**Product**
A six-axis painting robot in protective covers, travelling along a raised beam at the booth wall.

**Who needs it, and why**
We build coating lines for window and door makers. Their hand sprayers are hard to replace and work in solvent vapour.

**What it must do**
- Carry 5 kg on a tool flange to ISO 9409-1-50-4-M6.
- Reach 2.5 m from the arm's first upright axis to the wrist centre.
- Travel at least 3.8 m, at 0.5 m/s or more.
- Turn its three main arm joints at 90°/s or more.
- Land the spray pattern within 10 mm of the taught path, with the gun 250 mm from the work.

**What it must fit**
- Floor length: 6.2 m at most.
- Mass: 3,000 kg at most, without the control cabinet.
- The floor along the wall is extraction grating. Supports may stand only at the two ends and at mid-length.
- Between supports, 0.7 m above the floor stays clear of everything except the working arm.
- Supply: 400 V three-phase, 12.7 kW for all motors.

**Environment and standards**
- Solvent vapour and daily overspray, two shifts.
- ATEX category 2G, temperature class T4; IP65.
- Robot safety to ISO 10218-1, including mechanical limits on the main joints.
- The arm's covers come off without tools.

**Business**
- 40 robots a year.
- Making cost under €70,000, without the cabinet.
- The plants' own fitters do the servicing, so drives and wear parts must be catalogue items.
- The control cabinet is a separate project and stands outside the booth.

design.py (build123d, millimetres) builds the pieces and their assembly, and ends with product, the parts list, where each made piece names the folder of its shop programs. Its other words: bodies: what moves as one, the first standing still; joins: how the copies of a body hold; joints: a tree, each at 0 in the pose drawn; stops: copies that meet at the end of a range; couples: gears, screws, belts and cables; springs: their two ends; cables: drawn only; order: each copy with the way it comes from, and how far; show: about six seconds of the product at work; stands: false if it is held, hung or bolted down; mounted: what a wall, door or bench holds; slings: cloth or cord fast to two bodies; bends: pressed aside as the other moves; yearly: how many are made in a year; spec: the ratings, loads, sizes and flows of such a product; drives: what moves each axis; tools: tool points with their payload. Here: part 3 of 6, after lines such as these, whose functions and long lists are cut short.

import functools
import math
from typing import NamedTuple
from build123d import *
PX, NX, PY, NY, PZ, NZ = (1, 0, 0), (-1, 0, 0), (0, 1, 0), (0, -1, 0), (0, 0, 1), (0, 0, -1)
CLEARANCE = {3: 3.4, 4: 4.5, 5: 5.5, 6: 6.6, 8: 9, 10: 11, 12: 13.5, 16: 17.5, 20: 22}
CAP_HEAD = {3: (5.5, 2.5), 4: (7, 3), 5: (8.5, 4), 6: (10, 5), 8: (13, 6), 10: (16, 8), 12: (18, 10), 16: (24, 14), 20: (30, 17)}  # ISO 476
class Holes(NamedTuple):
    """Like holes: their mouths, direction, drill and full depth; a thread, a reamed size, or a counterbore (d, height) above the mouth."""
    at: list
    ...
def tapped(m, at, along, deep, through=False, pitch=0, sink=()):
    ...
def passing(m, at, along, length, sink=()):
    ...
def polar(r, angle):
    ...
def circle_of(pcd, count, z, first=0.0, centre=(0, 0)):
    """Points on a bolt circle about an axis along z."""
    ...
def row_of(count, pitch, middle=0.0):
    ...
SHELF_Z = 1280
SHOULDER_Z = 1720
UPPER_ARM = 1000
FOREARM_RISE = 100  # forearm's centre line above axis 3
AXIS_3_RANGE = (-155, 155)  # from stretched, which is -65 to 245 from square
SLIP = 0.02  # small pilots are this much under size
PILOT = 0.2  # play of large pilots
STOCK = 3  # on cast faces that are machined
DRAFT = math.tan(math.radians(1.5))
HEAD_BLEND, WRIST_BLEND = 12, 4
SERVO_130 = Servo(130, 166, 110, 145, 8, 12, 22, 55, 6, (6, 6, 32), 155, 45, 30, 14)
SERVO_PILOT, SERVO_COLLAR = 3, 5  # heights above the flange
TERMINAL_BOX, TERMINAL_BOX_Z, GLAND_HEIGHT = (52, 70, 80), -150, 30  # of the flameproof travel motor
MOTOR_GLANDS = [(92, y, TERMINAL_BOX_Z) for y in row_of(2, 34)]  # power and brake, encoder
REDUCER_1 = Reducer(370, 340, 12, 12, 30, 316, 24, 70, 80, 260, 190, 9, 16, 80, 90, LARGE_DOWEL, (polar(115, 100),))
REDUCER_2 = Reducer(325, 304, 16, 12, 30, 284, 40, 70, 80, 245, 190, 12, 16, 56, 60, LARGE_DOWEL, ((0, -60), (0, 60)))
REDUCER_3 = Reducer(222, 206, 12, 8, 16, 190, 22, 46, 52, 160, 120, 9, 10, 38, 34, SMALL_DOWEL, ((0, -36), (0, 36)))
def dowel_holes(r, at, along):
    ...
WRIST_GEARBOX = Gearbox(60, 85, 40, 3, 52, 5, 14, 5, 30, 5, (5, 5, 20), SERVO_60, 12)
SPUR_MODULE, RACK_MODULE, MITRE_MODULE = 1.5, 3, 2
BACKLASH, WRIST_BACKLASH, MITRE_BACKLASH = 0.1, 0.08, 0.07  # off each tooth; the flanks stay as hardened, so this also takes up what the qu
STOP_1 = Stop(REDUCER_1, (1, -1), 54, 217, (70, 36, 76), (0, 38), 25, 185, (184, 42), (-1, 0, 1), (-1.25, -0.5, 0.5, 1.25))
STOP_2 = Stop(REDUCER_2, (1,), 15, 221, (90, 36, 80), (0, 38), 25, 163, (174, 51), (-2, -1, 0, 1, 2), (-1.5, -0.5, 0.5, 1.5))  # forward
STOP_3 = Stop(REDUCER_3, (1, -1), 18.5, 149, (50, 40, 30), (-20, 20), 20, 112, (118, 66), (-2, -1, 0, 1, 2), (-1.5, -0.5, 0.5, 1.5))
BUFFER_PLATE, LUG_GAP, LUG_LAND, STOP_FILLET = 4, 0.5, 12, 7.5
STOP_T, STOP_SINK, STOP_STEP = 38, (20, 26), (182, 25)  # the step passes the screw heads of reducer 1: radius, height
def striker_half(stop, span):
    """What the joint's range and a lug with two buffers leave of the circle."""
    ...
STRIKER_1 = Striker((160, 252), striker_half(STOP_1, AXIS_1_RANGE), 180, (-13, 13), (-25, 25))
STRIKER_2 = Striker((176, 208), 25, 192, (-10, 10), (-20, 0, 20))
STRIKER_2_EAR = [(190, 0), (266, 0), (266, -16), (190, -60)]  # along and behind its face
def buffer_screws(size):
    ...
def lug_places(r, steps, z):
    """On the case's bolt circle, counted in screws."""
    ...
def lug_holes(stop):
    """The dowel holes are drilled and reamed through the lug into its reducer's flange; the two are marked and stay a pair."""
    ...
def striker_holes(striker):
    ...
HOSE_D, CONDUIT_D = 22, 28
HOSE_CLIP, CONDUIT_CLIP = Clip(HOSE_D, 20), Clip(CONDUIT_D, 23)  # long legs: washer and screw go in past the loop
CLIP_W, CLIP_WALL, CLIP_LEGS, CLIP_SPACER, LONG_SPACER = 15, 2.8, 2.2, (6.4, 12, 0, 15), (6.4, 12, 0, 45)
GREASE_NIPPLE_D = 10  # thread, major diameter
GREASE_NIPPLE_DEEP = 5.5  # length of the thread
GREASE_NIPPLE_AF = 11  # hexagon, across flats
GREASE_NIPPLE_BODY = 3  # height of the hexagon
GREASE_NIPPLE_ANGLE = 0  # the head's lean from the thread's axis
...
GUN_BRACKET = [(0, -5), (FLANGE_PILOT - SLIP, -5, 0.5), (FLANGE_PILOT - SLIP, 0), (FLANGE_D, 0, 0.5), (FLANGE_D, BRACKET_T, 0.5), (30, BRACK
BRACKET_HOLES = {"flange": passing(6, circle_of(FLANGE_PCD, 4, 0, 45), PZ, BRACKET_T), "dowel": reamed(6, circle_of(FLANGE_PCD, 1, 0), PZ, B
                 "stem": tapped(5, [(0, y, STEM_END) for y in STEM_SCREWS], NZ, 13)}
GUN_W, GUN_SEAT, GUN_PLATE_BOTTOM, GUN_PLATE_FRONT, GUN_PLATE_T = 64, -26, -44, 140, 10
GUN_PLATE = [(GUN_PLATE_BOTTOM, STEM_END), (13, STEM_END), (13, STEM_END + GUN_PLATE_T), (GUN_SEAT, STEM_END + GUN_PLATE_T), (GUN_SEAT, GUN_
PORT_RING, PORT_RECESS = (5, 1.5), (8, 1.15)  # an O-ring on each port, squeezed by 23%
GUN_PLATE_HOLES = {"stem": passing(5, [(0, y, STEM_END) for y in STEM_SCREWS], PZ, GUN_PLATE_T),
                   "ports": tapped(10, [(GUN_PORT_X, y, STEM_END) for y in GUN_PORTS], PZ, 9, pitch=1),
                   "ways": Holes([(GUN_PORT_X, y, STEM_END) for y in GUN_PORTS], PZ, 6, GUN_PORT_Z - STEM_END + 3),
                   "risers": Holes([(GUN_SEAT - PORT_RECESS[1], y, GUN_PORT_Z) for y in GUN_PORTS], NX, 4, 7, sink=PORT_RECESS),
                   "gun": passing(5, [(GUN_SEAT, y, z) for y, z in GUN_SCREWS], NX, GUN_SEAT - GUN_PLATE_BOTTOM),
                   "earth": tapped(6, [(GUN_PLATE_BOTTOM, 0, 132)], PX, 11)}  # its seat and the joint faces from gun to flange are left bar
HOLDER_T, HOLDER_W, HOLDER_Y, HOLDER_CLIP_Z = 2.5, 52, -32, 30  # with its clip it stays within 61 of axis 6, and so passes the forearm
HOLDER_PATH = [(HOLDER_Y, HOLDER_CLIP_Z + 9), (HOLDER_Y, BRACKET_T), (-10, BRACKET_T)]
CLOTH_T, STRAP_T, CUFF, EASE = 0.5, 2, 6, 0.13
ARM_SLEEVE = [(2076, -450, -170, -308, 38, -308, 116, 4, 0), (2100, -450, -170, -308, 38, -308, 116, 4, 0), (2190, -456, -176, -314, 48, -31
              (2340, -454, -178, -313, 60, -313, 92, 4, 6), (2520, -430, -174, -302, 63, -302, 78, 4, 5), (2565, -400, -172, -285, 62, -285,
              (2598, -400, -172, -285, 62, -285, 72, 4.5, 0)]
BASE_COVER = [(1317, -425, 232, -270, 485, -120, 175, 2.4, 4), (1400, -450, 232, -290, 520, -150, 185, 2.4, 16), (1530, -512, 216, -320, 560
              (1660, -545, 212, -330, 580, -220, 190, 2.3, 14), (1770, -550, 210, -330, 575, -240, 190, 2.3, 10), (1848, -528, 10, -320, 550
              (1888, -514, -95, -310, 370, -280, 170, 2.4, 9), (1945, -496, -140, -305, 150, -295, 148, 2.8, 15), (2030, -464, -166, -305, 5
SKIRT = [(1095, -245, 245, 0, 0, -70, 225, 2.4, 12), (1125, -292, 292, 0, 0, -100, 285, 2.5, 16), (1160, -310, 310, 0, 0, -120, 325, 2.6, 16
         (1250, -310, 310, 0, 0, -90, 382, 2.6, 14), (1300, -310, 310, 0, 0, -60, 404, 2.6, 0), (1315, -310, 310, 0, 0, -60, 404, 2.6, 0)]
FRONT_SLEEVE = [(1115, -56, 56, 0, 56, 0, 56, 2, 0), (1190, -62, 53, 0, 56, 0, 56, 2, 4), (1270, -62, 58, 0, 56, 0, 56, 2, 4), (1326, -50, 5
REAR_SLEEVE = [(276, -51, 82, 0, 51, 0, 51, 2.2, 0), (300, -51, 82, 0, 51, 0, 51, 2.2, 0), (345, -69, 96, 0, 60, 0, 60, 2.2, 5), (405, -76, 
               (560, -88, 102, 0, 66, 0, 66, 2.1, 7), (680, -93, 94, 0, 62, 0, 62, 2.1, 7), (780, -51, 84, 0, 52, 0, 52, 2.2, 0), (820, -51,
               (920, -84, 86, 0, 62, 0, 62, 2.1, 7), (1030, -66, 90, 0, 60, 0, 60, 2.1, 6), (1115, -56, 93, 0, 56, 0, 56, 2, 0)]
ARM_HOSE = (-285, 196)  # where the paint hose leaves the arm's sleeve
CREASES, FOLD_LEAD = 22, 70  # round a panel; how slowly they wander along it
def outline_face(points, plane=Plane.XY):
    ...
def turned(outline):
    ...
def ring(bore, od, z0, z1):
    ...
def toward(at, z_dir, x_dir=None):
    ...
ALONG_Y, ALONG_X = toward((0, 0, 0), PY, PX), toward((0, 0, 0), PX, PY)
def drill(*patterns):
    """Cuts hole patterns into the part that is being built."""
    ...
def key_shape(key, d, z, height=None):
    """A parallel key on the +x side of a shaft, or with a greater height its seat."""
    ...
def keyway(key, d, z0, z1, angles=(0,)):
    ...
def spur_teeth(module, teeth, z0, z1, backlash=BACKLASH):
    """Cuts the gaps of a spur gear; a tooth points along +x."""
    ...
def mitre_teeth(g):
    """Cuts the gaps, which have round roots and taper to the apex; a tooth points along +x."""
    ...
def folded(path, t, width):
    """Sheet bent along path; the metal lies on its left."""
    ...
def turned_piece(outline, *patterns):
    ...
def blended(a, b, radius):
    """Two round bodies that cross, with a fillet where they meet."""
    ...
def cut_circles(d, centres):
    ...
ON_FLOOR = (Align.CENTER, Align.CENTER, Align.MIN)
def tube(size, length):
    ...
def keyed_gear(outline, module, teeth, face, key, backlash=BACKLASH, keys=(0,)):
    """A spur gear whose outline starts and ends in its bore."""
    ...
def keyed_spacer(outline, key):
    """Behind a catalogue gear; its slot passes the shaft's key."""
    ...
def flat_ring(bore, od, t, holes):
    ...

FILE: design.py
def make_head_gasket():
    return flat_ring(HEAD_COVER.d, HEAD_COVER.flange, DOME_GASKET_T, dome_holes(HEAD_COVER))


def make_elbow_gasket():
    return flat_ring(DRUM_ROOM, 224, GASKET_T, ELBOW_CAP_HOLES["rim"])


def make_turret_gasket():
    with BuildPart() as gasket:
        with BuildSketch():
            RectangleRounded(*TURRET_LID, 14)
            RectangleRounded(*WINDOW, 20, mode=Mode.SUBTRACT)
            cut_circles(CLEARANCE[6], LID_SCREWS)
        extrude(amount=GASKET_T)
    return gasket.part


def make_turret_adapter():
    with BuildPart() as adapter:
        add(turned(ADAPTER_1))
        add(Pos(0, MOTOR_1_OFFSET) * ring(0, MOTOR_1_SEAT, -REDUCER_1.adapter, ADAPTER_1_FLOOR), mode=Mode.SUBTRACT)
        drill(*ADAPTER_1_HOLES.values())
    return adapter.part


def make_shoulder_adapter():
    return turned_piece(ADAPTER_2, *ADAPTER_2_HOLES)


def make_elbow_adapter():
    return turned_piece(ADAPTER_3, *ADAPTER_3_HOLES, ELBOW_EARTH)


def make_turret_pinion():
    return keyed_gear(PINION_1, SPUR_MODULE, PINION_1_TEETH, PINION_1_FACE, SERVO_130.key)


def make_turret_spacer():
    return keyed_spacer(SPACER_1, SERVO_130.key)


def sector_with(inner, outer, half, nose=()):
    """A piece of a ring, with a nose that is rounded into its rim."""
    with BuildSketch(mode=Mode.PRIVATE) as section:
        Circle(outer)
        add(outline_face([(0, 0), *[polar(2 * outer, a) for a in (-half, 0, half)]]), mode=Mode.INTERSECT)
        if nose:
            add(outline_face(nose))
            fillet([v for v in section.vertices() if abs(math.hypot(v.X, v.Y) - outer) < 0.01 and v.X > polar(outer, half - 1)[0]], STOP_FILLET)
        Circle(inner, mode=Mode.SUBTRACT)
    return section.sketch


def turned_by(angle, points):
    return [Vector(p).rotate(Axis.Z, angle) for p in points]


def lug_section(stop):
    """An arc under the screws, and a nose behind each buffer."""
    (width, _, length), root, (rim, half) = stop.buffer, stop.reducer.body / 2, stop.arc
    flank = turned_by(stop.lead, [(stop.r + width / 2, -length - LUG_LAND), (stop.r + width / 2, -length), (root, -length)])
    back = [Vector(p.X, -p.Y) for p in flank[::-1]] if -1 in stop.sides else [Vector(polar(root, -half))]
    return sector_with(root + LUG_GAP, rim, half, back + flank)


def stop_lug(stop):
    low, high = stop.lug
    with BuildPart() as lug:
        extrude(Pos(0, 0, low) * lug_section(stop), high - low, dir=PZ)
        add(ring(0, 2 * stop.step, *((low, 0) if low else (stop.seat, high))), mode=Mode.SUBTRACT)
        drill(*lug_holes(stop).values())
    return lug.part


def make_turret_lug():
    return stop_lug(STOP_1)


def make_shoulder_lug():
    return stop_lug(STOP_2)


def make_elbow_lug():
    return stop_lug(STOP_3)


def striker_section(striker, ear=()):
    return sector_with(*striker.radii, striker.half, turned_by(striker.half, ear))


def make_turret_stop():
    with BuildPart() as block:
        extrude(striker_section(STRIKER_1), STOP_T, dir=PZ)
        add(ring(0, 2 * STOP_STEP[0], STOP_STEP[1], STOP_T), mode=Mode.SUBTRACT)
        drill(*striker_holes(STRIKER_1))
    return block.part


def make_shoulder_stop():
    with BuildPart() as block:
        extrude(striker_section(STRIKER_2, STRIKER_2_EAR), STOP_T, dir=PZ)
        drill(*striker_holes(STRIKER_2))
    return block.part


def make_harness_clamp():
    with BuildPart() as clamp:
        add(folded(CLAMP_PATH, CLAMP_T, CLAMP_W))
        drill(CLAMP_HOLES)
    return clamp.part


ON_AXIS_2 = Pos(AXIS_2[0], 0, AXIS_2[1]) * ALONG_Y


def turret_section(y, r, rear, wall):
    """Side outline: the round shoulder, the sloping back and the foot."""
    shoulder = [Vector(AXIS_2) + Vector(polar(r - wall, a)) for a in (36 - wall / 4, 150, 262)]
    floor, back = TURRET_FOOT if wall else 8 + DRAFT * abs(y), TURRET_R + 10
    with BuildSketch(Plane.XZ.offset(-y), mode=Mode.PRIVATE) as section:
        with BuildLine():
            ThreePointArc(*shoulder)
            Polyline(shoulder[2], (-185 + abs(y) / 5, floor), (back, floor), (back, rear - wall), shoulder[0])
        make_face()
    return section.sketch


def turret_body(wall):
    (far, *far_size), *others = TURRET_ROWS
    with BuildPart(mode=Mode.PRIVATE) as body:
        loft([turret_section(*row, wall) for row in [(far - wall, *far_size), *others]], ruled=True)
        with BuildSketch():
            Circle(TURRET_R - wall)
            Rectangle(520, 2 * (TURRET_R - wall), align=(Align.MAX, Align.CENTER))
        extrude(amount=450, mode=Mode.INTERSECT)
    return body.part


def window_prism(size, corner, y0, y1):
    sections = []
    for y in (y0, y1):
        with BuildSketch(Plane.XZ.offset(-y), mode=Mode.PRIVATE) as section:
            with Locations(WINDOW_AT):
                RectangleRounded(*[s - 4 * DRAFT * (y - WINDOW_Y) for s in size], corner)
        sections.append(section.sketch)
    return loft(sections, ruled=True, mode=Mode.PRIVATE)


def hatch_prism(keep):
    """The hatch's boss below its seat, or the core's print above it."""
    with BuildPart(mode=Mode.PRIVATE) as prism:
        extrude(outline_face(HATCH_OUTLINE, Plane.XY.offset(255)), 105, dir=PZ)
        split(bisect_by=Plane(HATCH), keep=keep)
    return prism.part


def rear_boss():
    with BuildPart(mode=Mode.PRIVATE) as boss:
        extrude(outline_face(REAR_BOSS), 2 * TURRET_FOOT, dir=PZ)
        add(ring(0, 2 * FOOT_R - 1, 10, 2 * TURRET_FOOT), mode=Mode.INTERSECT)
        for top in (REAR_SEAT, REAR_PAD):
            split(bisect_by=top, keep=Keep.BOTTOM)
    return boss.part


def lifting_boss(x, middle, top):
    """A pad across the parting, drafted both ways."""
    (width, depth), side, sections = LIFTING_BOSS, math.copysign(1, middle), []
    for y in (-10 * side, 0, middle + side * width / 2):
        half, high = width / 2 - DRAFT * abs(y), top - DRAFT * abs(y)
        sections.append(outline_face([(x - half, top - depth), (x + half, top - depth), (x + half, high), (x - half, high)], Plane.XZ.offset(-y)))
    return loft(sections, ruled=True, mode=Mode.PRIVATE)


def turret_outside():
    """As cast, parted at y = 0."""
    with BuildPart(mode=Mode.PRIVATE) as casting:
        add(turret_body(0))
        add(turned([(0, -2 * STOCK), (2 * FOOT_R, -2 * STOCK), (2 * FOOT_R, TURRET_FOOT - 2), (0, TURRET_FOOT + 10)]))
        extrude(outline_face([(0, -2 * STOCK), (210, -2), (210, -9), (-210, -9), (-210, -2)], Plane.YZ), 210, both=True, mode=Mode.SUBTRACT)  # draft under the foot
        add(ON_AXIS_2 * turned([(0, SHOULDER_RIM_Y - 6), (275.5, SHOULDER_RIM_Y - 6), (276, SHOULDER_RIM_Y - 0.5), (SHOULDER_RIM, SHOULDER_RIM_Y + 1), (SHOULDER_RIM + 4, -185), (0, -185)]))  # the stock is a spigot to hold by
        add(window_prism(TURRET_LID, 14, 55, WINDOW_Y + STOCK))
        add(hatch_prism(Keep.BOTTOM))
        x = TURRET_PORT.at[0][0]
        loft([outline_face([(x - half, low), (x + half, low), (x + half, 50), (x - half, 50)], Plane.XZ.offset(-y)) for y, half, low in ((-132, 30, 7.6), (0, 34, 4), (20, 32, 6))], ruled=True)  # for the conduit
        add(rear_boss())
        add([lifting_boss(*at) for at in LIFTING_BOSSES])
    return casting.part


def turret_room(prints=8):
    """The core; its ends stand out by prints."""
    with BuildPart(mode=Mode.PRIVATE) as room:
        add(turret_body(TURRET_WALL))
        add(ON_AXIS_2 * ring(0, SHOULDER_RECESS + 2 * TURRET_WALL, SHOULDER_SEAT_Y - 36, WINDOW_Y), mode=Mode.SUBTRACT)
        add(lifting_boss(*LIFTING_BOSSES[1]), mode=Mode.SUBTRACT)  # keeps its thread blind
        near, far = SHOULDER_RIM_Y - prints, WINDOW_Y + prints
        add(ON_AXIS_2 * turned([(0, near), (MOTOR_TUNNEL - 4 * DRAFT * prints, near), (MOTOR_TUNNEL, SHOULDER_RIM_Y), (MOTOR_TUNNEL, SHOULDER_SEAT_Y + STOCK),
                                (SHOULDER_RECESS, SHOULDER_SEAT_Y + STOCK, 4), (SHOULDER_RECESS, 56), (SHOULDER_RECESS - 4 * DRAFT * (far - 56), far), (0, far)]))
        add(window_prism(WINDOW, 20, 36, far))
        extrude(outline_face(FOOT_OPENING, Plane.XY.offset(-prints)), prints + TURRET_FOOT + 12, dir=PZ)
        extrude(outline_face(FOOT_OPENING, Plane.XY.offset(235)), 110, dir=PZ)
    return room.part


def make_turret():
    with BuildPart() as turret:
        add(turret_outside())
        add(turret_room(), mode=Mode.SUBTRACT)
        add(ring(0, 2 * FOOT_R + 10, -10, 0), mode=Mode.SUBTRACT)
        add(ON_AXIS_2 * ring(0, SHOULDER_RIM + 10, SHOULDER_RIM_Y - 10, SHOULDER_RIM_Y), mode=Mode.SUBTRACT)
        add(ON_AXIS_2 * ring(0, SHOULDER_SEAT, SHOULDER_SEAT_Y, SHOULDER_SEAT_Y + 10), mode=Mode.SUBTRACT)
        add(ON_AXIS_2 * ring(0, SHOULDER_BORE, SHOULDER_SEAT_Y - ADAPTER_SPIGOT - 2, SHOULDER_SEAT_Y), mode=Mode.SUBTRACT)
        with Locations((WINDOW_AT[0], WINDOW_Y + 5, WINDOW_AT[1])):
            Box(TURRET_LID[0] + 6, 10, TURRET_LID[1] + 6, mode=Mode.SUBTRACT)
        drill(TURRET_PORT, HATCH_THREADS, *TURRET_TOP_THREADS, *TURRET_HOLES.values())
    return turret.part


def make_turret_lid():
    with BuildPart() as lid:
        with BuildSketch():
            RectangleRounded(*TURRET_LID, 14)
            cut_circles(TURRET_VENT + 0.4, [TURRET_VENT_AT])
        extrude(amount=TURRET_LID_T)
        drill(*TURRET_LID_HOLES)
    return lid.part


def hatch_plate(t, opening=None):
    with BuildPart() as plate:
        with BuildSketch():
            add(outline_face(HATCH_OUTLINE))
            cut_circles(CLEARANCE[6], HATCH_SCREWS)
            if opening:
                add(outline_face(opening), mode=Mode.SUBTRACT)
        extrude(amount=t, dir=PZ)
    return plate.part


def make_hatch():
    return hatch_plate(HATCH_T)


def make_hatch_gasket():
    return hatch_plate(HATCH_GASKET_T, FOOT_OPENING)


HEAD_VENT_HOLE = Holes([(0, 0, 0)], PZ, HEAD_VENT + 0.5, DOME_T + 1)


def dome_holes(dome):
    return passing(dome.screw, circle_of(dome.pcd, DOME_SCREWS, dome.height - DOME_T, 180 / DOME_SCREWS), PZ, DOME_T)


def ring_holes(dome):
    return passing(dome.screw, [(x, y, 0) for x, y, _ in dome_holes(dome).at], PZ, DOME_RING_T)


def backing_ring(dome):
    return flat_ring(dome.d + 2 * DOME_BEND, dome.flange, DOME_RING_T, ring_holes(dome))


def make_shoulder_ring():
    return backing_ring(SHOULDER_COVER)


def make_head_ring():
    return backing_ring(HEAD_COVER)

def spun_cover(dome, *patterns):
    r, rim = dome.d / 2, dome.flange / 2
    with BuildPart() as cover:
        with BuildSketch(Plane.XZ) as section:
            add(outline_face([(0, 0), (r, 0), (r, dome.height - DOME_T), (rim, dome.height - DOME_T), (rim, dome.height), (r - DOME_T, dome.height), (r - DOME_T, DOME_T), (0, DOME_T)]))
            for corner, radius in (((r - DOME_T, DOME_T), dome.corner - DOME_T), ((r, 0), dome.corner), ((r, dome.height - DOME_T), DOME_BEND), ((r - DOME_T, dome.height), DOME_BEND + DOME_T)):
                fillet(section.vertices().sort_by_distance(corner)[0], radius)
        revolve(axis=Axis.Z)
        drill(dome_holes(dome), *patterns)
    return cover.part


def make_shoulder_cover():
    return spun_cover(SHOULDER_COVER)


def make_head_cover():
    return spun_cover(HEAD_COVER, HEAD_VENT_HOLE)


# ================================================================ upper arm
def arm_section(x, wall):
    """A box with bevelled corners, drafted both ways from the parting."""
    a, b = next((a, b) for a, b in zip(ARM_ROWS, ARM_ROWS[1:]) if x <= b[0])
    front, back, inner, outer = (u + (v - u) * (x - a[0]) / (b[0] - a[0]) + way * wall for u, v, way in zip(a[1:], b[1:], (1, -1, 1, -1)))
    bevel = ARM_CHAMFER - 0.6 * wall
    side = [(1 + bevel, inner), (1, inner + bevel), (0, ARM_PARTING), (2, outer - bevel), (2 + bevel, outer)]
    return outline_face([(back - s, z) for s, z in side] + [(front + s, z) for s, z in side[::-1]], Plane.YZ.offset(x))


def elbow_striker():
    slope, sections = math.tan(math.radians(striker_half(STOP_3, AXIS_3_RANGE))), []
    for z, ends, flanks in ELBOW_STRIKER_ROWS:
        near, far = ELBOW_STRIKER[0] - ends, ELBOW_STRIKER[1] + ends
        sections.append(outline_face([(UPPER_ARM + x, side * (slope * x + flanks)) for x, side in ((near, -1), (far, -1), (far, 1), (near, 1))], Plane.XY.offset(z)))
    return loft(sections, ruled=True, mode=Mode.PRIVATE)


def arm_outside():
    """As cast."""
    with BuildPart(mode=Mode.PRIVATE) as casting:
        loft([arm_section(row[0], 0) for row in ARM_ROWS], ruled=True)
        for x, d, inner, outer, *_ in [*ARM_HUBS, ARM_EAR]:
            low = inner - STOCK
            add(Pos(x, 0) * turned([(0, low), (d - 2 * DRAFT * (ARM_PARTING - low), low), (d, ARM_PARTING), (d - 2 * DRAFT * (outer - ARM_PARTING), outer, 3), (0, outer)]))
        extrude(outline_face(ARM_LAND, Plane.XY.offset(LOWER_FACE - STOCK)), 3 * STOCK, dir=PZ, taper=-3)
        add(elbow_striker())
    return casting.part


def arm_room(prints=5):
    """The core: a screw pocket in each hub, the hollow between them, and the cable ways that join them."""
    with BuildPart(mode=Mode.PRIVATE) as room:
        loft([arm_section(x, ARM_WALL) for x in (205, ARM_ROWS[1][0], ARM_ROWS[2][0], 872)], ruled=True)
        for x, _, _, outer, pocket, floor in ARM_HUBS:
            add(Pos(x, 0) * turned([(0, floor), (pocket, floor, 5), (pocket, outer - 8), (pocket - 4 * DRAFT * (prints + 8), outer + prints), (0, outer + prints)]))
        for x0, x1, z in ARM_NECKS:
            with BuildSketch(Plane.YZ.offset(x0)):
                with Locations((0, z)):
                    RectangleRounded(*ARM_NECK, 15)
            extrude(amount=x1 - x0)
    return room.part


def make_upper_arm():
    with BuildPart() as arm:
        add(arm_outside())
        add(arm_room(), mode=Mode.SUBTRACT)
        for (x, _, face, *_), d, r in zip(ARM_HUBS, ARM_FACES, (REDUCER_2, REDUCER_3)):
            add(Pos(x, 0) * ring(0, d, face - 2 * STOCK, face), mode=Mode.SUBTRACT)
            add(Pos(x, 0) * ring(0, r.output + PILOT, face, face + r.face - r.link_face), mode=Mode.SUBTRACT)
        split(bisect_by=Plane.YZ.offset(ARM_TIP), keep=Keep.BOTTOM)
        drill(*ARM_HOLES.values())
    return arm.part


# ================================================================ elbow head and forearm
ON_BARREL = Pos(0, FOREARM_RISE) * ALONG_X


def drafted_ends(low, high, reach, plane):
    """What a round casting may fill between two machined ends that lie along the pull; plane's x runs between them, its y is the pull."""
    most, least = STOCK - 1 + DRAFT * reach, STOCK - 1
    outline = [(low - most, 0), (low - least, -reach), (high + least, -reach), (high + most, 0), (high + least, reach), (low - least, reach)]
    return extrude(outline_face(outline, plane), 300, both=True, mode=Mode.PRIVATE)


def head_outside():
    """As cast, parted at z = 0: the barrel of the wrist motors across the drum of the elbow motor."""
    reach = 170
    end = DRUM_D - 2 * DRAFT * reach
    with BuildPart(mode=Mode.PRIVATE) as casting:
        add(blended(ON_BARREL * ring(0, BARREL_D, -reach, reach), turned([(0, -reach), (end, -reach), (DRUM_D, 0), (end, reach), (0, reach)]), HEAD_BLEND))
        add(ring(0, 4 * reach, DRUM_NEAR - STOCK, DRUM_FAR + STOCK), mode=Mode.INTERSECT)
        add(drafted_ends(HEAD_BACK, HEAD_FRONT, 150, Plane.XZ), mode=Mode.INTERSECT)
    return casting.part


def head_room(prints=8):
    with BuildPart(mode=Mode.PRIVATE) as room:
        step = HEAD_FRONT - HEAD_PILOT_DEPTH + 2
        add(ON_BARREL * turned([(0, HEAD_BACK - prints), (BARREL_ROOM, HEAD_BACK - prints), (BARREL_ROOM, step), (HEAD_MOUTH, step + 5), (HEAD_MOUTH, HEAD_FRONT + prints), (0, HEAD_FRONT + prints)]))
        end = DRUM_ROOM - 4 * DRAFT * prints
        add(turned([(0, DRUM_NEAR - prints), (end, DRUM_NEAR - prints), (DRUM_ROOM, DRUM_NEAR), (DRUM_ROOM, DRUM_FAR), (end, DRUM_FAR + prints), (0, DRUM_FAR + prints)]))
    return room.part


def make_elbow_head():
    with BuildPart() as head:
        add(head_outside())
        add(head_room(), mode=Mode.SUBTRACT)
        with Locations((HEAD_BACK, 0, DRUM_NEAR)):
            Box(HEAD_FRONT - HEAD_BACK, 600, DRUM_FAR - DRUM_NEAR, align=(Align.MIN, Align.CENTER, Align.MIN), mode=Mode.INTERSECT)  # the four machined faces
        add(ON_BARREL * ring(0, HEAD_PILOT, HEAD_FRONT - HEAD_PILOT_DEPTH, HEAD_FRONT), mode=Mode.SUBTRACT)
        add(ring(0, ELBOW_BORE, DRUM_FAR - ADAPTER_SPIGOT - 2, DRUM_FAR), mode=Mode.SUBTRACT)
        drill(*HEAD_HOLES.values(), HEAD_PORT, HEAD_PORT_SCREWS)
    return head.part


def make_elbow_cap():
    return turned_piece(ELBOW_CAP, *ELBOW_CAP_HOLES.values())


def make_motor_plate():
    with BuildPart() as plate:
        add(turned(MOTOR_PLATE))
        add([Pos(*at) * ring(0, WRIST_GEARBOX.pilot, MOTOR_PLATE_Z, GEARCASE_BACK) for at in PINION_CENTRES.values()], mode=Mode.SUBTRACT)
        drill(*MOTOR_PLATE_HOLES.values())
    return plate.part


def make_gear_case():
    with BuildPart() as case:
        add(turned(GEARCASE))
        for axis, at in PINION_CENTRES.items():
            pocket, floor, od, width = PINION_POCKETS[axis], PINION_FLOORS[axis], SMALL_BEARING[1], PINION_SEAT
            add(Pos(*at) * turned([(0, GEARCASE_BACK), (pocket, GEARCASE_BACK), (pocket, floor), (od, floor), (od, floor + width), (BEARING_RELIEF, floor + width),
                                   (BEARING_RELIEF, floor + width + 1), (0, floor + width + 1)]), mode=Mode.SUBTRACT)
        drill(*GEARCASE_HOLES.values())
    return case.part


def make_forearm_cone():
    return turned_piece(CONE, *CONE_HOLES)


def make_forearm_nose():
    return turned_piece(NOSE, NOSE_GAUGE)


def tube_length(name):
    return TUBE_SPANS[name][1] - TUBE_SPANS[name][0]


def make_forearm_tube():
    return tube(FOREARM_TUBE, tube_length("forearm"))


def make_outer_tube():
    return tube(OUTER_TUBE, tube_length("outer"))


def make_middle_tube():
    return tube(MIDDLE_TUBE, tube_length("middle"))


def make_inner_tube():
    return tube(INNER_TUBE, tube_length("inner"))


def make_spindle():
    return turned_piece(SPINDLE, *SPINDLE_HOLES)


def keyed_shaft(outline, key, d, stations, *patterns):
    with BuildPart() as shaft:
        add(turned(outline))
        add([Rot(0, 0, angle) * key_shape(key, d, z, 10) for z in stations for angle in KEY_PAIR], mode=Mode.SUBTRACT)
        drill(*patterns)
    return shaft.part


def make_outer_end():
    return keyed_shaft(OUTER_END, LARGE_KEY, 60, [OUTER_KEY_Z])


def make_middle_end():
    return keyed_shaft(MIDDLE_END, MIDDLE_KEY, 35, [MIDDLE_KEY_Z])


def make_inner_end():
    return keyed_shaft(INNER_END, SMALL_KEY_SEAT, ROLL_SHAFT, [0], END_THREAD)


def wheel(axis):
    return keyed_gear(WHEELS[axis], SPUR_MODULE, STAGES[axis].wheel, STAGES[axis].face, WHEEL_KEYS[axis], WRIST_BACKLASH, KEY_PAIR)


def make_outer_wheel():
    return wheel(4)


def make_middle_wheel():
    return wheel(5)


def make_inner_wheel():
    return wheel(6)


def pinion(axis):
    back, front = STAGES[axis].face
    with BuildPart() as gear:
        add(turned(pinion_outline(axis)))
        spur_teeth(SPUR_MODULE, STAGES[axis].pinion, back - 1, front + 1, WRIST_BACKLASH)
        drill(PINION_BORE)
        add(ring(0, *PINION_RELIEF), mode=Mode.SUBTRACT)
        keyway(WRIST_GEARBOX.key, WRIST_GEARBOX.shaft, PINION_ROOT, PINION_RELIEF[1])
    return gear.part


def make_outer_pinion():
    return pinion(4)


def make_middle_pinion():
    return pinion(5)


def make_inner_pinion():
    return pinion(6)


# ================================================================ wrist and gun mount
def make_drive_mitre():
    with BuildPart() as gear:
        add(turned(DRIVE_MITRE))
        mitre_teeth(LARGE_MITRE)
        keyway(MIDDLE_KEY, MIDDLE_BORE, LARGE_MITRE.front, -SPINDLE_SEAT, KEY_PAIR)
    return gear.part


def make_tilt_mitre():
    with BuildPart() as gear:
        add(turned(TILT_SHAFT))
        mitre_teeth(TILT_MITRE)
        drill(*TILT_SHAFT_HOLES)
    return gear.part


def make_roll_mitre():
    with BuildPart() as gear:
        add(turned(ROLL_MITRE))
        mitre_teeth(SMALL_MITRE)
        keyway(SMALL_KEY, ROLL_SHAFT, SMALL_MITRE.front, MITRE_HUB, KEY_PAIR)
    return gear.part


def make_idler_shaft():
    return keyed_shaft(IDLER, SMALL_KEY_SEAT, ROLL_SHAFT, [0, IDLER_LENGTH], *IDLER_HOLES)


def make_tool_flange():
    return keyed_shaft(TOOL_FLANGE, SMALL_KEY_SEAT, ROLL_SHAFT, [-INNER_FRONT], *FLANGE_HOLES.values())


def wrist_outside():
    """With stock on its three ends."""
    return blended(ALONG_Y * ring(0, WRIST_D, WRIST_CAP_Y - 3 * STOCK, WRIST_END_Y + 3 * STOCK), ring(0, NECK_D, NECK_Z - 3 * STOCK, 0), WRIST_BLEND)


def hand_outside():
    return blended(ring(0, HAND_D, HAND_BACK - 3 * STOCK, HAND_FRONT + 3 * STOCK), ALONG_Y * ring(0, HAND_HUB, HAND_FACE - 3 * STOCK, 0), WRIST_BLEND)


def lead_in(bore, z):
    return turned([(0, z), (bore + 2 * LEAD_IN, z), (bore, z + 2 * LEAD_IN), (0, z + 2 * LEAD_IN)])


def make_idler_spacer():
    return turned_piece(IDLER_SPACER)


def make_flange_spacer():
    return turned_piece(FLANGE_SPACER)


def make_wrist_body():
    with BuildPart() as body:
        add(wrist_outside())
        add(ALONG_Y * ring(0, 2 * WRIST_D, WRIST_CAP_Y, WRIST_END_Y), mode=Mode.INTERSECT)
        split(bisect_by=Plane.XY.offset(NECK_Z))
        add(ring(0, NECK_BORE, NECK_Z, 0), mode=Mode.SUBTRACT)
        for bore in WRIST_BORES:
            add(ALONG_Y * ring(0, *bore), mode=Mode.SUBTRACT)
        add(ALONG_Y * lead_in(WRIST_ROOM, WRIST_CAP_Y), mode=Mode.SUBTRACT)
        drill(WRIST_CAP_THREADS, *NECK_HOLES, *WRIST_GAUGES)
    return body.part


def make_hand_body():
    with BuildPart() as body:
        add(hand_outside())
        add(ring(0, 2 * HAND_D, HAND_BACK, HAND_FRONT), mode=Mode.INTERSECT)
        split(bisect_by=Plane.ZX.offset(HAND_FACE))
        add(ALONG_Y * ring(WRIST_SEAL[0], WRIST_D, HAND_FACE, HAND_FACE + HAND_LAND), mode=Mode.SUBTRACT)  # land of the seal
        add(ALONG_Y * ring(0, TILT_PILOT, HAND_FACE, 0), mode=Mode.SUBTRACT)
        for bore in HAND_BORES:
            add(ring(0, *bore), mode=Mode.SUBTRACT)
        add(lead_in(HAND_ROOM, HAND_BACK), mode=Mode.SUBTRACT)
        drill(*HAND_HOLES.values())
    return body.part


def make_wrist_cap():
    return turned_piece(WRIST_CAP, WRIST_CAP_HOLES)


def make_hand_cap():
    return turned_piece(HAND_CAP, HAND_CAP_HOLES)


def make_gun_bracket():
    return turned_piece(GUN_BRACKET, *BRACKET_HOLES.values())


def make_gun_plate():
    with BuildPart() as plate:
        extrude(outline_face(GUN_PLATE, Plane.XZ), GUN_W / 2, both=True)
        drill(*GUN_PLATE_HOLES.values())
    return plate.part


HOLDER_HOLES = [passing(6, [(y, BRACKET_T, HOLDER_W / 2 + x) for x, y, _ in BRACKET_HOLES["flange"].at[2:]], PY, HOLDER_T),
                passing(6, [(HOLDER_Y, HOLDER_CLIP_Z, HOLDER_W / 2 + HOSE_CLIP.offset)], PX, HOLDER_T),
                Holes([(0, BRACKET_T, HOLDER_W / 2)], PY, 33, HOLDER_T + 1)]  # round the stem


def make_hose_holder():
    with BuildPart() as holder:
        add(folded(HOLDER_PATH, HOLDER_T, HOLDER_W))
        drill(*HOLDER_HOLES)
    return holder.part


# ================================================================ cloth covers
def cloth_row(rows, s):
    """The row at s, counted in rows, on curves that pass through the given ones and never overshoot them."""
    k = min(max(int(s), 0), len(rows) - 2)
    t, out = s - k, []
    for before, a, b, after in zip(rows[max(k - 1, 0)], rows[k], rows[k + 1], rows[min(k + 2, len(rows) - 1)]):
        rates = (a - before if k else b - a, b - a, after - b if k < len(rows) - 2 else b - a)
        p, q = (2 * u * v / (u + v) if u * v > 0 else 0 for u, v in zip(rates, rates[1:]))
        out.append((1 + 2 * t) * (1 - t) ** 2 * a + t * t * (3 - 2 * t) * b + t * (1 - t) * ((1 - t) * p - t * q))
    return out


def cloth_point(rows, side, s, k):
    """Where crease k runs on the inside of a panel; the first and the last are its seams."""
    z, x0, x1, *crowns, n, fold = cloth_row(rows, s)
    crown, depth = crowns[2:] if side > 0 else crowns[:2]
    step = math.pi / CREASES
    angle = step * (k + min(fold / 8, 1) * math.sin(k * step) * (0.6 * math.sin(z / FOLD_LEAD / 2) + 0.15 * math.sin(z / FOLD_LEAD + 2.4 * k)))
    c, rise = math.cos(angle), math.sin(angle)
    r = (abs(c) ** n + abs(rise) ** n) ** (-1 / n)
    if k in (1, CREASES - 1):  # it lies flat beside a seam
        return Vector(x1 + EASE if c > 0 else x0 - EASE, side * (depth + EASE) * r * rise, z)
    ridge = EASE + k % 2 * fold * rise * (1 + math.sin(z / FOLD_LEAD + 1.7 * k)) / 2
    return Vector(crown + r * c * ((x1 - crown if c > 0 else crown - x0) + ridge), side * (depth + ridge) * r * rise, z)


def cloth_line(rows, side, s, offset):
    """The corners of a section, offset outward."""
    points = [cloth_point(rows, side, s, k) for k in range(CREASES + 1)]
    chain = [Vector(points[1].X, -points[1].Y, points[1].Z), *points, Vector(points[-2].X, -points[-2].Y, points[-2].Z)]
    out = []
    for k, (before, p, after) in enumerate(zip(chain, points, chain[2:])):
        along = cloth_point(rows, side, s + 0.01, k) - cloth_point(rows, side, s - 0.01, k)
        m, n = (across.cross(along).normalized() * side for across in (p - before, after - p))
        shift = (m + n) / (1 + m.dot(n))
        if s in (0, len(rows) - 1):  # the hems are cut square
            shift -= along * (shift.Z / along.Z)
        out.append(p + shift * offset)
    return out


def cloth_stations(rows):
    return [k / 3 for k in range(3 * len(rows) - 2)]

def crumpled(sections):
    """A body through closed rings of corners; stiff cloth stays flat between its creases."""
    faces = [Face(Wire.make_polygon(sections[end])) for end in (0, -1)]
    for j, (low, high) in enumerate(zip(sections, sections[1:])):
        for k in range(len(low)):
            a, b, c, d = low[k - 1], low[k], high[k], high[k - 1]
            pair = ((a, b, c), (a, c, d)) if (j + k + (k > CREASES + 1)) % 2 else ((a, b, d), (b, c, d))
            faces += [Face(Wire.make_polygon(three)) for three in pair]
    return Solid(Shell(faces))


def cloth_panel(rows, side):
    """Half a cover, from seam to seam; side -1 is the near one."""
    with BuildPart() as panel:
        add(crumpled([cloth_line(rows, side, s, 0) + cloth_line(rows, side, s, CLOTH_T)[::-1] for s in cloth_stations(rows)]), clean=False)
    return panel.part


def make_base_cover_near():
    return cloth_panel(BASE_COVER, -1)


def make_base_cover_far():
    return cloth_panel(BASE_COVER, 1)


def make_skirt():
    with BuildPart() as skirt:
        add(cloth_panel(SKIRT, 1))
        drill(*SKIRT_HOLES)
    return skirt.part


SKIRT_HOLES = [passing(5, [(side * (CARRIAGE_LENGTH / 2 + 2 * CLOTH_T), SKIRT_X - x, z) for x, z in SKIRT_BUTTONS], (-side, 0, 0), 3 * CLOTH_T) for side in (-1, 1)]


def make_arm_sleeve_near():
    return cloth_panel(ARM_SLEEVE, -1)


def make_arm_sleeve_far():
    return cloth_panel(ARM_SLEEVE, 1)


def make_rear_sleeve_near():
    return cloth_panel(REAR_SLEEVE, -1)


def make_rear_sleeve_far():
    return cloth_panel(REAR_SLEEVE, 1)


def make_front_sleeve_near():
    return cloth_panel(FRONT_SLEEVE, -1)


def make_front_sleeve_far():
    return cloth_panel(FRONT_SLEEVE, 1)


def make_strap(rows, k, *inside):
    """A tie round the gathered band between rows k and k + 1; at a sleeve's end it laps onto what lies inside."""
    band = rows[k:k + 2]
    inner, outer = (Face(Wire.make_polygon(cloth_line(band, 1, 0, offset) + cloth_line(band, -1, 0, offset)[-2:0:-1])) for offset in (CLOTH_T, CLOTH_T + STRAP_T))
    with BuildPart() as strap:
        extrude(outer, band[1][0] - band[0][0] + CUFF * bool(inside), dir=PZ)
        extrude(inner, band[1][0] - band[0][0], dir=PZ, mode=Mode.SUBTRACT)
        for body in inside:
            add(body, mode=Mode.SUBTRACT)
    return strap.part


def make_upper_arm_strap():
    arm, hose = ARM * arm_outside(), Pos(*ARM_HOSE) * ring(0, HOSE_D + 2, SHOULDER_Z, SHOULDER_Z + UPPER_ARM)
    return make_strap(ARM_SLEEVE, 5, ARM_CLOTH.inverse() * arm, ARM_CLOTH.inverse() * hose)


# ================================================================ bought parts
@functools.cache
def make_screw(m, length):
    """ISO 4762."""
    head, key = CAP_HEAD[m]
    with BuildPart() as screw:
        add(turned([(0, -length), (m, -length, min(0.12 * m, 0.6)), (m, 0), (head, 0), (head, m, 0.1 * m), (0, m)]))
        with BuildSketch(Plane.XY.offset(m)):
            RegularPolygon(key / 2, 6, major_radius=False)
        extrude(amount=-0.55 * m, mode=Mode.SUBTRACT)
    return screw.part


def hexagon(flats, z0, z1):
    with BuildPart(mode=Mode.PRIVATE) as body:
        with BuildSketch(Plane.XY.offset(z0)):
            RegularPolygon(flats / 2, 6, major_radius=False)
        extrude(amount=z1 - z0)
    return body.part


def make_nut(m, flats, height):
    with BuildPart() as nut:
        add(hexagon(flats, 0, height))
        Hole(m / 2)
    return nut.part


def make_dowel(d, length):
    """Ground to m6."""
    return turned([(0, 0), (d + 0.012, 0, 0.1 * d), (d + 0.012, length, 0.1 * d), (0, length)])


def make_lock_nut():
    """KMK 12, M60 x 2."""
    with BuildPart() as nut:
        add(turned([(NUT_THREAD[0], 0), (80, 0, 0.5), (80, 11, 3), (NUT_THREAD[0], 11)]))
        with PolarLocations(40, 4):
            Box(6, 7, 11, align=ON_FLOOR, mode=Mode.SUBTRACT)
    return nut.part


def make_jack_screw():
    """ISO 4026."""
    m, length = JACK_SCREW
    with BuildPart() as screw:
        add(turned([(0, -length), (m, -length, 1.5), (m, 0, 0.8), (0, 0)]))
        add(hexagon(5, -6, 0), mode=Mode.SUBTRACT)
    return screw.part


def make_round_key(width, height, length):
    with BuildPart() as key:
        with BuildSketch():
            SlotOverall(length, width)
        extrude(amount=height)
        chamfer(key.faces().sort_by(Axis.Z)[0].edges() + key.faces().sort_by(Axis.Z)[-1].edges(), 0.3)
    return key.part


def make_small_key():
    width, height, length = SMALL_KEY
    with BuildPart() as key:
        Box(length, width, height, align=ON_FLOOR)
        chamfer(key.edges().filter_by(Axis.X), 0.25)
    return key.part


CIRCLIP_T = 1.5  # ring thickness
CIRCLIP_LUG = 5.6  # height of the lugs, across the ring
CIRCLIP_B = 3.9  # ring's width opposite the gap
CIRCLIP_HOLE = 2.5  # plier holes
CIRCLIP_WIDE = 5.0  # width of a lug, along the ring
CIRCLIP_GROOVE = 33  # groove diameter
CIRCLIP_GAP = 5.0  # gap between the lugs, fitted


def make_circlip_ring():
    inner = CIRCLIP_GROOVE / 2  # it sits on the groove's floor
    across = CIRCLIP_GAP / 2 + CIRCLIP_WIDE / 2  # from the middle to a plier hole
    with BuildPart() as ring:
        with BuildSketch() as flat:
            with Locations((0, 0.2 * CIRCLIP_B)):
                Circle(inner + 0.8 * CIRCLIP_B)  # off centre: the ring thins towards its lugs
            with Locations((-across, -0.6 * inner), (across, -0.6 * inner)):
                Rectangle(CIRCLIP_WIDE, inner + CIRCLIP_LUG, align=(Align.CENTER, Align.MAX))
            Circle(inner + CIRCLIP_LUG, mode=Mode.INTERSECT)
            Circle(inner, mode=Mode.SUBTRACT)
            Rectangle(CIRCLIP_GAP, inner + 2 * CIRCLIP_LUG, align=(Align.CENTER, Align.MAX), mode=Mode.SUBTRACT)
            fillet(flat.vertices(), 0.15 * CIRCLIP_B)
            down = math.sqrt((inner + CIRCLIP_LUG - CIRCLIP_HOLE) ** 2 - across**2)
            with Locations((-across, -down), (across, -down)):
                Circle(CIRCLIP_HOLE / 2, mode=Mode.SUBTRACT)  # for the pliers
        extrude(amount=CIRCLIP_T)
    return ring.part


def make_inner_ring(bore, od, width):
    """Its bore is under size, as in ISO 492."""
    tight, race = bore - (0.012 if bore > 30 else 0.006), bore + 0.32 * (od - bore)
    return turned([(tight, 0, 0.2), (race, 0), (race, width), (tight, width, 0.2)])


def make_outer_ring(bore, od, width):
    """With the balls and their shields."""
    inside, land = bore + 0.32 * (od - bore) + 0.04, od - 0.3 * (od - bore)
    return turned([(inside, 0.3), (land, 0.3), (land, 0), (od, 0, 0.3), (od, width, 0.3), (land, width), (land, width - 0.3), (inside, width - 0.3)])


def make_lip_seal(shaft, od, width):
    """The air side lies on z = 0; rim and lip are drawn unsqueezed."""
    h = od - shaft
    return turned([(shaft + 0.25 * h, 0), (od + 0.1, 0, 0.4), (od + 0.1, width, 0.4), (od - 0.25 * h, width), (od - 0.25 * h, 0.3 * width), (shaft + 0.4 * h, 0.3 * width),
                   (shaft + 0.4 * h, 0.85 * width), (shaft + 0.2 * h, 0.85 * width), (shaft - 0.8, 0.65 * width)])


def make_o_ring(bore):
    """As it lies in the groove of a cap for that bore."""
    with BuildPart() as seal:
        Torus(bore / 2 - 0.4 * CAP_RING, CAP_RING / 2)
    return seal.part


def make_port_ring():
    with BuildPart() as seal:
        Torus(sum(PORT_RING) / 2, PORT_RING[1] / 2)
    return seal.part


def buffer_holes(size):
    return passing(5, [(x, 0, BUFFER_PLATE) for x in buffer_screws(size)], NZ, BUFFER_PLATE, (9.5, size[2] - BUFFER_PLATE))


def make_block_buffer(size):
    """Bonded to a steel plate, on which its screws bear."""
    with BuildPart() as buffer:
        Box(*size, align=ON_FLOOR)
        chamfer(buffer.edges().group_by(Axis.Z)[-1], 1)
        drill(buffer_holes(size))
    return buffer.part


def make_grease_nipple_nipple():
    lean = math.radians(GREASE_NIPPLE_ANGLE)
    along = (math.sin(lean), 0, math.cos(lean))
    with BuildPart() as nipple:
        Cylinder(GREASE_NIPPLE_D / 2, GREASE_NIPPLE_DEEP, align=(Align.CENTER, Align.CENTER, Align.MAX))
        chamfer(nipple.edges().group_by(Axis.Z)[0], 0.6)
        with BuildSketch():
            RegularPolygon(GREASE_NIPPLE_AF / 2, 6, major_radius=False, rotation=30)  # a flat faces +x
        extrude(amount=GREASE_NIPPLE_BODY)
        with BuildSketch(Plane(origin=(0, 0, GREASE_NIPPLE_Z), x_dir=(along[2], 0, -along[0]), z_dir=(0, -1, 0))):  # half the head
            f = GREASE_NIPPLE_OUT
            Polygon((0, 0), (3, 0), (3, f), (2.45, f + 1.4), (2.45, f + 2.8), (GREASE_NIPPLE_HEAD / 2, f + 3.8), (GREASE_NIPPLE_HEAD / 2, f + 4.9), (1.6, f + 7.5), (0, f + 7.5), align=None)
        revolve(axis=Axis((0, 0, GREASE_NIPPLE_Z), along))
        with Locations(Plane(origin=(0, 0, GREASE_NIPPLE_Z), x_dir=(along[2], 0, -along[0]), z_dir=along).offset(GREASE_NIPPLE_OUT + 7.5)):
            Cylinder(1, 1, mode=Mode.SUBTRACT)
            with Locations((0, 0, -0.9)):
                Sphere(0.9)  # the ball that closes it
        with Locations((0, 0, -GREASE_NIPPLE_DEEP)):
            Cylinder(1.25, GREASE_NIPPLE_DEEP + GREASE_NIPPLE_Z, align=(Align.CENTER, Align.CENTER, Align.MIN), mode=Mode.SUBTRACT)
    return nipple.part


def make_grease_plug():
    """DIN 906, M10 x 1."""
    with BuildPart() as screw_plug:
        add(turned([(0, -8), (10, -8, 0.6), (10, 0, 0.6), (0, 0)]))
        add(hexagon(5, -4, 0), mode=Mode.SUBTRACT)
    return screw_plug.part


def make_test_plug():
    """DIN 908, M24 x 1.5."""
    with BuildPart() as screw_plug:
        add(turned([(0, -14), (24, -14, 1), (24, 0), (29, 0), (29, 4, 0.6), (0, 4)]))
        add(hexagon(12, -3.5, 4), mode=Mode.SUBTRACT)
    return screw_plug.part


def make_clip(clip):
    r = clip.d / 2 + CLIP_WALL
    with BuildPart() as band:
        with BuildSketch(Plane.XZ):
            with Locations((-clip.offset, 0)):
                Rectangle(clip.offset + CLIP_W / 2, CLIP_LEGS, align=(Align.MIN, Align.MIN))
            with Locations((-clip.offset, r)):
                Circle(r)
                Circle(clip.d / 2, mode=Mode.SUBTRACT)
        extrude(amount=CLIP_W / 2, both=True)
        fillet(band.edges().filter_by(Axis.Z).group_by(Axis.X)[-1], 0.4 * CLIP_W)
        drill(passing(6, [(0, 0, CLIP_LEGS)], NZ, CLIP_LEGS))
    return band.part


def make_guard_brush():
    """In its guard's coordinates."""
    (tip, low), wall = GUARD_PATH[-1], BRUSH_WALL
    high, bottom = low + GUARD_T, SHELF_Z + BRUSH_GAP
    with BuildPart() as brush:
        extrude(outline_face([(GUARD_X, bottom), (GUARD_X + BRUSH_T, bottom), (GUARD_X + BRUSH_T, low - wall), (tip + wall, low - wall), (tip + wall, high + wall), (tip - BRUSH_GRIP, high + wall),
                              (tip - BRUSH_GRIP, high), (tip, high), (tip, low), (GUARD_X, low)]), GUARD_LENGTH, dir=PZ)
    return brush.part


def make_rack_oiler():
    """The cartridge hangs under the deck; its brush wipes the rack's teeth."""
    low = RACK_Z - DECK_Z
    with BuildPart() as oiler:
        add(turned([(0, -88), (56, -88, 4), (56, -10, 8), (20, -10), (20, 16, 1), (8, 16), (8, low), (OILER_BRUSH, low), (OILER_BRUSH, low + RACK_SIDE), (0, low + RACK_SIDE)]))
        add(hexagon(27, -10, 0))
    return oiler.part


CHAIN_BRACKET_HOLES = passing(6, [(x, y, CHAIN_BRACKET[2]) for x, y in CHAIN_SCREWS], NZ, CHAIN_BRACKET[2])


def make_chain_bracket():
    with BuildPart() as bracket:
        with BuildSketch(Plane.XZ):
            with Locations((0, CHAIN_BRACKET[2] / 2)):
                Rectangle(CHAIN_BRACKET[0], CHAIN_BRACKET[2])
                RectangleRounded(*CHAIN_ROOM, 2, mode=Mode.SUBTRACT)
        extrude(amount=CHAIN_BRACKET[1] / 2, both=True)
        drill(CHAIN_BRACKET_HOLES)
    return bracket.part


def make_buffer(d, height, m, stud):
    return turned([(0, -stud), (m, -stud, 0.5), (m, 0), (d, 0), (d, height, 0.1 * d), (0, height)])


def make_wave_spring(bore, od, t, height):
    """One turn with three waves and a gap, at its fitted height."""
    sections = []
    for angle in range(0, 351, 10):
        z = (height - t) * (1 - math.cos(math.radians(3 * angle))) / 2
        sections.append([Vector(*polar(d / 2, angle), z + rise) for d, rise in ((bore, 0), (od, 0), (od, t), (bore, t))])
    with BuildPart() as spring:
        loft([Face(Wire.make_polygon(points)) for points in sections], ruled=True)
    return spring.part


def make_cable_tie():
    """Round the clamp's upright, both bundles and the sensors' cable."""
    back, half = CLAMP_PATH[-1][0] - CLAMP_T, CLAMP_W / 2
    inside = outline_face([(back, -half), (2, -12), (12, -7), (16, -3), (16, 3), (12, 7), (2, 12), (back, half)])
    with BuildPart() as tie:
        with BuildSketch():
            add(inside)
            offset(amount=1.3)
            add(inside, mode=Mode.SUBTRACT)
        extrude(amount=4.8, dir=PZ)
    return tie.part


def rail_section(play):
    half = [(RAIL_W / 2, 0), (RAIL_W / 2, 12), (16, 18), (16, 23), (RAIL_W / 2, 29), (RAIL_W / 2, 34), (18.5, RAIL_H + play)]
    return outline_face([(x + play, z) for x, z in half] + [(-x - play, z) for x, z in half[::-1]], Plane.XZ)


def make_rail(start, end):
    with BuildPart() as rail:
        extrude(Pos(0, start) * rail_section(0), end - start, dir=PY)
        with Locations((0, 0, RAIL_H - RAIL_STRIP[1])):
            Box(RAIL_STRIP[0], RAIL_LENGTH, RAIL_STRIP[1], align=ON_FLOOR, mode=Mode.SUBTRACT)
        drill(RAIL_HOLES._replace(at=[p for p in RAIL_HOLES.at if start < p[1] < end]))
    return rail.part


def make_rail_strip(start, end):
    with BuildPart() as strip:
        with Locations((0, (start + end) / 2)):
            Box(RAIL_STRIP[0] - 0.2, end - start, RAIL_STRIP[1], align=ON_FLOOR)
    return strip.part


def make_rail_block():
    with BuildPart() as block:
        with Locations((0, 0, 9.5)):
            Box(BLOCK_W, 97, BLOCK_H - 9.5, align=ON_FLOOR)
            Box(BLOCK_W - 2, BLOCK_LENGTH, BLOCK_H - 12, align=ON_FLOOR)  # end caps with their scrapers
        add(toward((0, BLOCK_LENGTH / 2, BLOCK_H - 16), PY) * make_grease_nipple_nipple())
        extrude(rail_section(0.03), BLOCK_LENGTH, both=True, mode=Mode.SUBTRACT)
        drill(BLOCK_HOLES)
    return block.part


def make_rack():
    """The pitch line lies on x = 0, the teeth point to -x; both ends fall in a gap."""
    pitch, slope, points = RACK_MODULE * math.pi, math.tan(math.radians(20)), []
    tip, root, half = -RACK_MODULE, 1.25 * RACK_MODULE, pitch / 4 - BACKLASH / 2
    for y in row_of(RACK_TEETH, pitch):
        points += [(root, y - half - slope * root), (tip, y - half - slope * tip), (tip, y + half + slope * tip), (root, y + half + slope * root)]
    back, end = RACK_SIDE + tip, RACK_LENGTH / 2
    with BuildPart() as rack:
        extrude(outline_face([(back, -end), (root, -end), *points, (root, end), (back, end)]), RACK_SIDE, dir=PZ)
        drill(RACK_HOLES)
    return rack.part


def servo_holes(s):
    return passing(s.screw, circle_of(s.pcd, 4, -s.flange, 45), PZ, s.flange)


def servo_sockets(s):
    """Mouths of the power, brake and encoder sockets, which face the rear."""
    return [(s.side / 2 + s.socket / 2, y, 0.3 * s.socket - s.stator) for y in row_of(3, 1.2 * s.socket)]


def stator_body(s):
    """Flange on z = 0, shaft toward +z."""
    with BuildPart(mode=Mode.PRIVATE) as stator:
        with BuildSketch():
            Rectangle(s.side, s.side)
            Circle(s.corners / 2, mode=Mode.INTERSECT)
        extrude(amount=-s.flange)
        with BuildSketch():
            Rectangle(s.side, s.side)
            Rectangle(*[s.pcd - CAP_HEAD[s.screw][0] - 3] * 2, rotation=45, mode=Mode.INTERSECT)
        extrude(amount=-s.stator)
        add(turned([(0, 0), (s.pilot - SLIP, 0), (s.pilot - SLIP, SERVO_PILOT, 0.5), (0, SERVO_PILOT)]))
        journal = s.shaft + 5.06
        add(turned([(0, -s.stator), (journal, -s.stator), (journal, 12 - s.stator), (0.55 * s.side + 1, 12 - s.stator), (0.55 * s.side + 1, -18), (journal, -18), (journal, SERVO_PILOT), (0, SERVO_PILOT)]), mode=Mode.SUBTRACT)
        drill(servo_holes(s))
    return stator.part


def make_servo_stator(s):
    """Its sockets are on the +x side."""
    with BuildPart() as stator:
        add(stator_body(s))
        with Locations((s.side / 2 - 2, 0, 1.3 * s.socket - s.stator)):
            Box(s.socket + 2, 3.4 * s.socket, 2 * s.socket, align=(Align.MIN, Align.CENTER, Align.MIN))
        with Locations(*servo_sockets(s)):
            Cylinder(0.45 * s.socket, s.socket, align=ON_FLOOR)
    return stator.part


def make_flameproof_stator(s):
    """The housing runs on round brake and encoder; the leads enter a terminal box on the +x side."""
    back = -s.stator - s.brake - s.encoder - 2
    with BuildPart() as stator:
        add(stator_body(s))
        add(turned([(0, back - 8), (s.side - 2, back - 8, 4), (s.side - 2, -s.stator), (0.9 * s.side + 1, -s.stator), (0.9 * s.side + 1, back), (0, back)]))
        with Locations((s.side / 2 - 8, 0, TERMINAL_BOX_Z)):
            Box(TERMINAL_BOX[0] + 8, *TERMINAL_BOX[1:], align=(Align.MIN, Align.CENTER, Align.MIN))
        add([toward(at, NZ, PX) * make_fitting(20, 10, 27, GLAND_HEIGHT, 14.5) for at in MOTOR_GLANDS])
    return stator.part


def shaft_thread(unit):
    return tapped(unit.end_thread, [(0, 0, unit.shaft_length)], NZ, 2.5 * unit.end_thread)


def make_servo_rotor(s):
    journal, tail = s.shaft + 5, 8 - s.stator - s.brake - s.encoder
    with BuildPart() as rotor:
        add(turned([(0, tail), (s.shaft / 2, tail), (s.shaft / 2, 1 - s.stator), (journal, 1 - s.stator), (journal, 12.05 - s.stator), (0.55 * s.side, 12.05 - s.stator), (0.55 * s.side, -18.05),
                    (journal, -18.05), (journal, SERVO_COLLAR), (s.shaft, SERVO_COLLAR), (s.shaft, s.shaft_length, 0.5), (0, s.shaft_length)]))
        add(key_shape(s.key, s.shaft, s.shaft_length - 3 - s.key[2] / 2))
        drill(shaft_thread(s))
    return rotor.part


def make_servo_brake(s):
    return turned([(s.shaft / 2 + 1, -s.stator - s.brake), (0.9 * s.side, -s.stator - s.brake, 2), (0.9 * s.side, -s.stator), (s.shaft / 2 + 1, -s.stator)])


def make_servo_encoder(s):
    front = -s.stator - s.brake
    back = front - s.encoder
    return turned([(0, back), (0.7 * s.side, back, 4), (0.7 * s.side, front), (s.shaft / 2 + 1, front), (s.shaft / 2 + 1, back + 7), (0, back + 7)])


def case_holes(r):
    return passing(r.screw, circle_of(r.pcd, r.screws, r.flange), NZ, r.flange)


def output_holes(r):
    return tapped(r.out_screw, circle_of(r.out_pcd, r.out_screws, r.face), NZ, 1.7 * r.out_screw)


def reducer_seats(r):
    """The case's bore, the width of a main bearing, and where the two bearings and the seal begin."""
    width, seal = round(r.od / 20), r.link_face - 12
    return r.body - 14, width, (-r.spigot, seal - width), seal


def make_reducer_case(stop):
    r = stop.reducer
    bore, width, (first, second), seal = reducer_seats(r)
    with BuildPart() as case:
        add(turned([(bore, -r.spigot), (r.body - SLIP, -r.spigot, 1), (r.body - SLIP, 0), (r.od, 0, 1), (r.od, r.flange, 1), (r.body, r.flange), (r.body, seal + 9, 1), (bore, seal + 9),
                    (bore, second), (r.output - 8, second), (r.output - 8, first + width), (bore, first + width)]))
        drill(case_holes(r), dowel_holes(r, lug_places(r, stop.dowels, r.flange), NZ))
    return case.part


def make_reducer_bearing(r):
    """One of the angular-contact pair that carries the link."""
    bore, width, _, _ = reducer_seats(r)
    return turned([(r.output - 9.94, 0, 1), (bore, 0, 1), (bore, width, 1), (r.output - 9.94, width, 1)])


def make_reducer_seal(r):
    return make_lip_seal(r.output, reducer_seats(r)[0], 8)
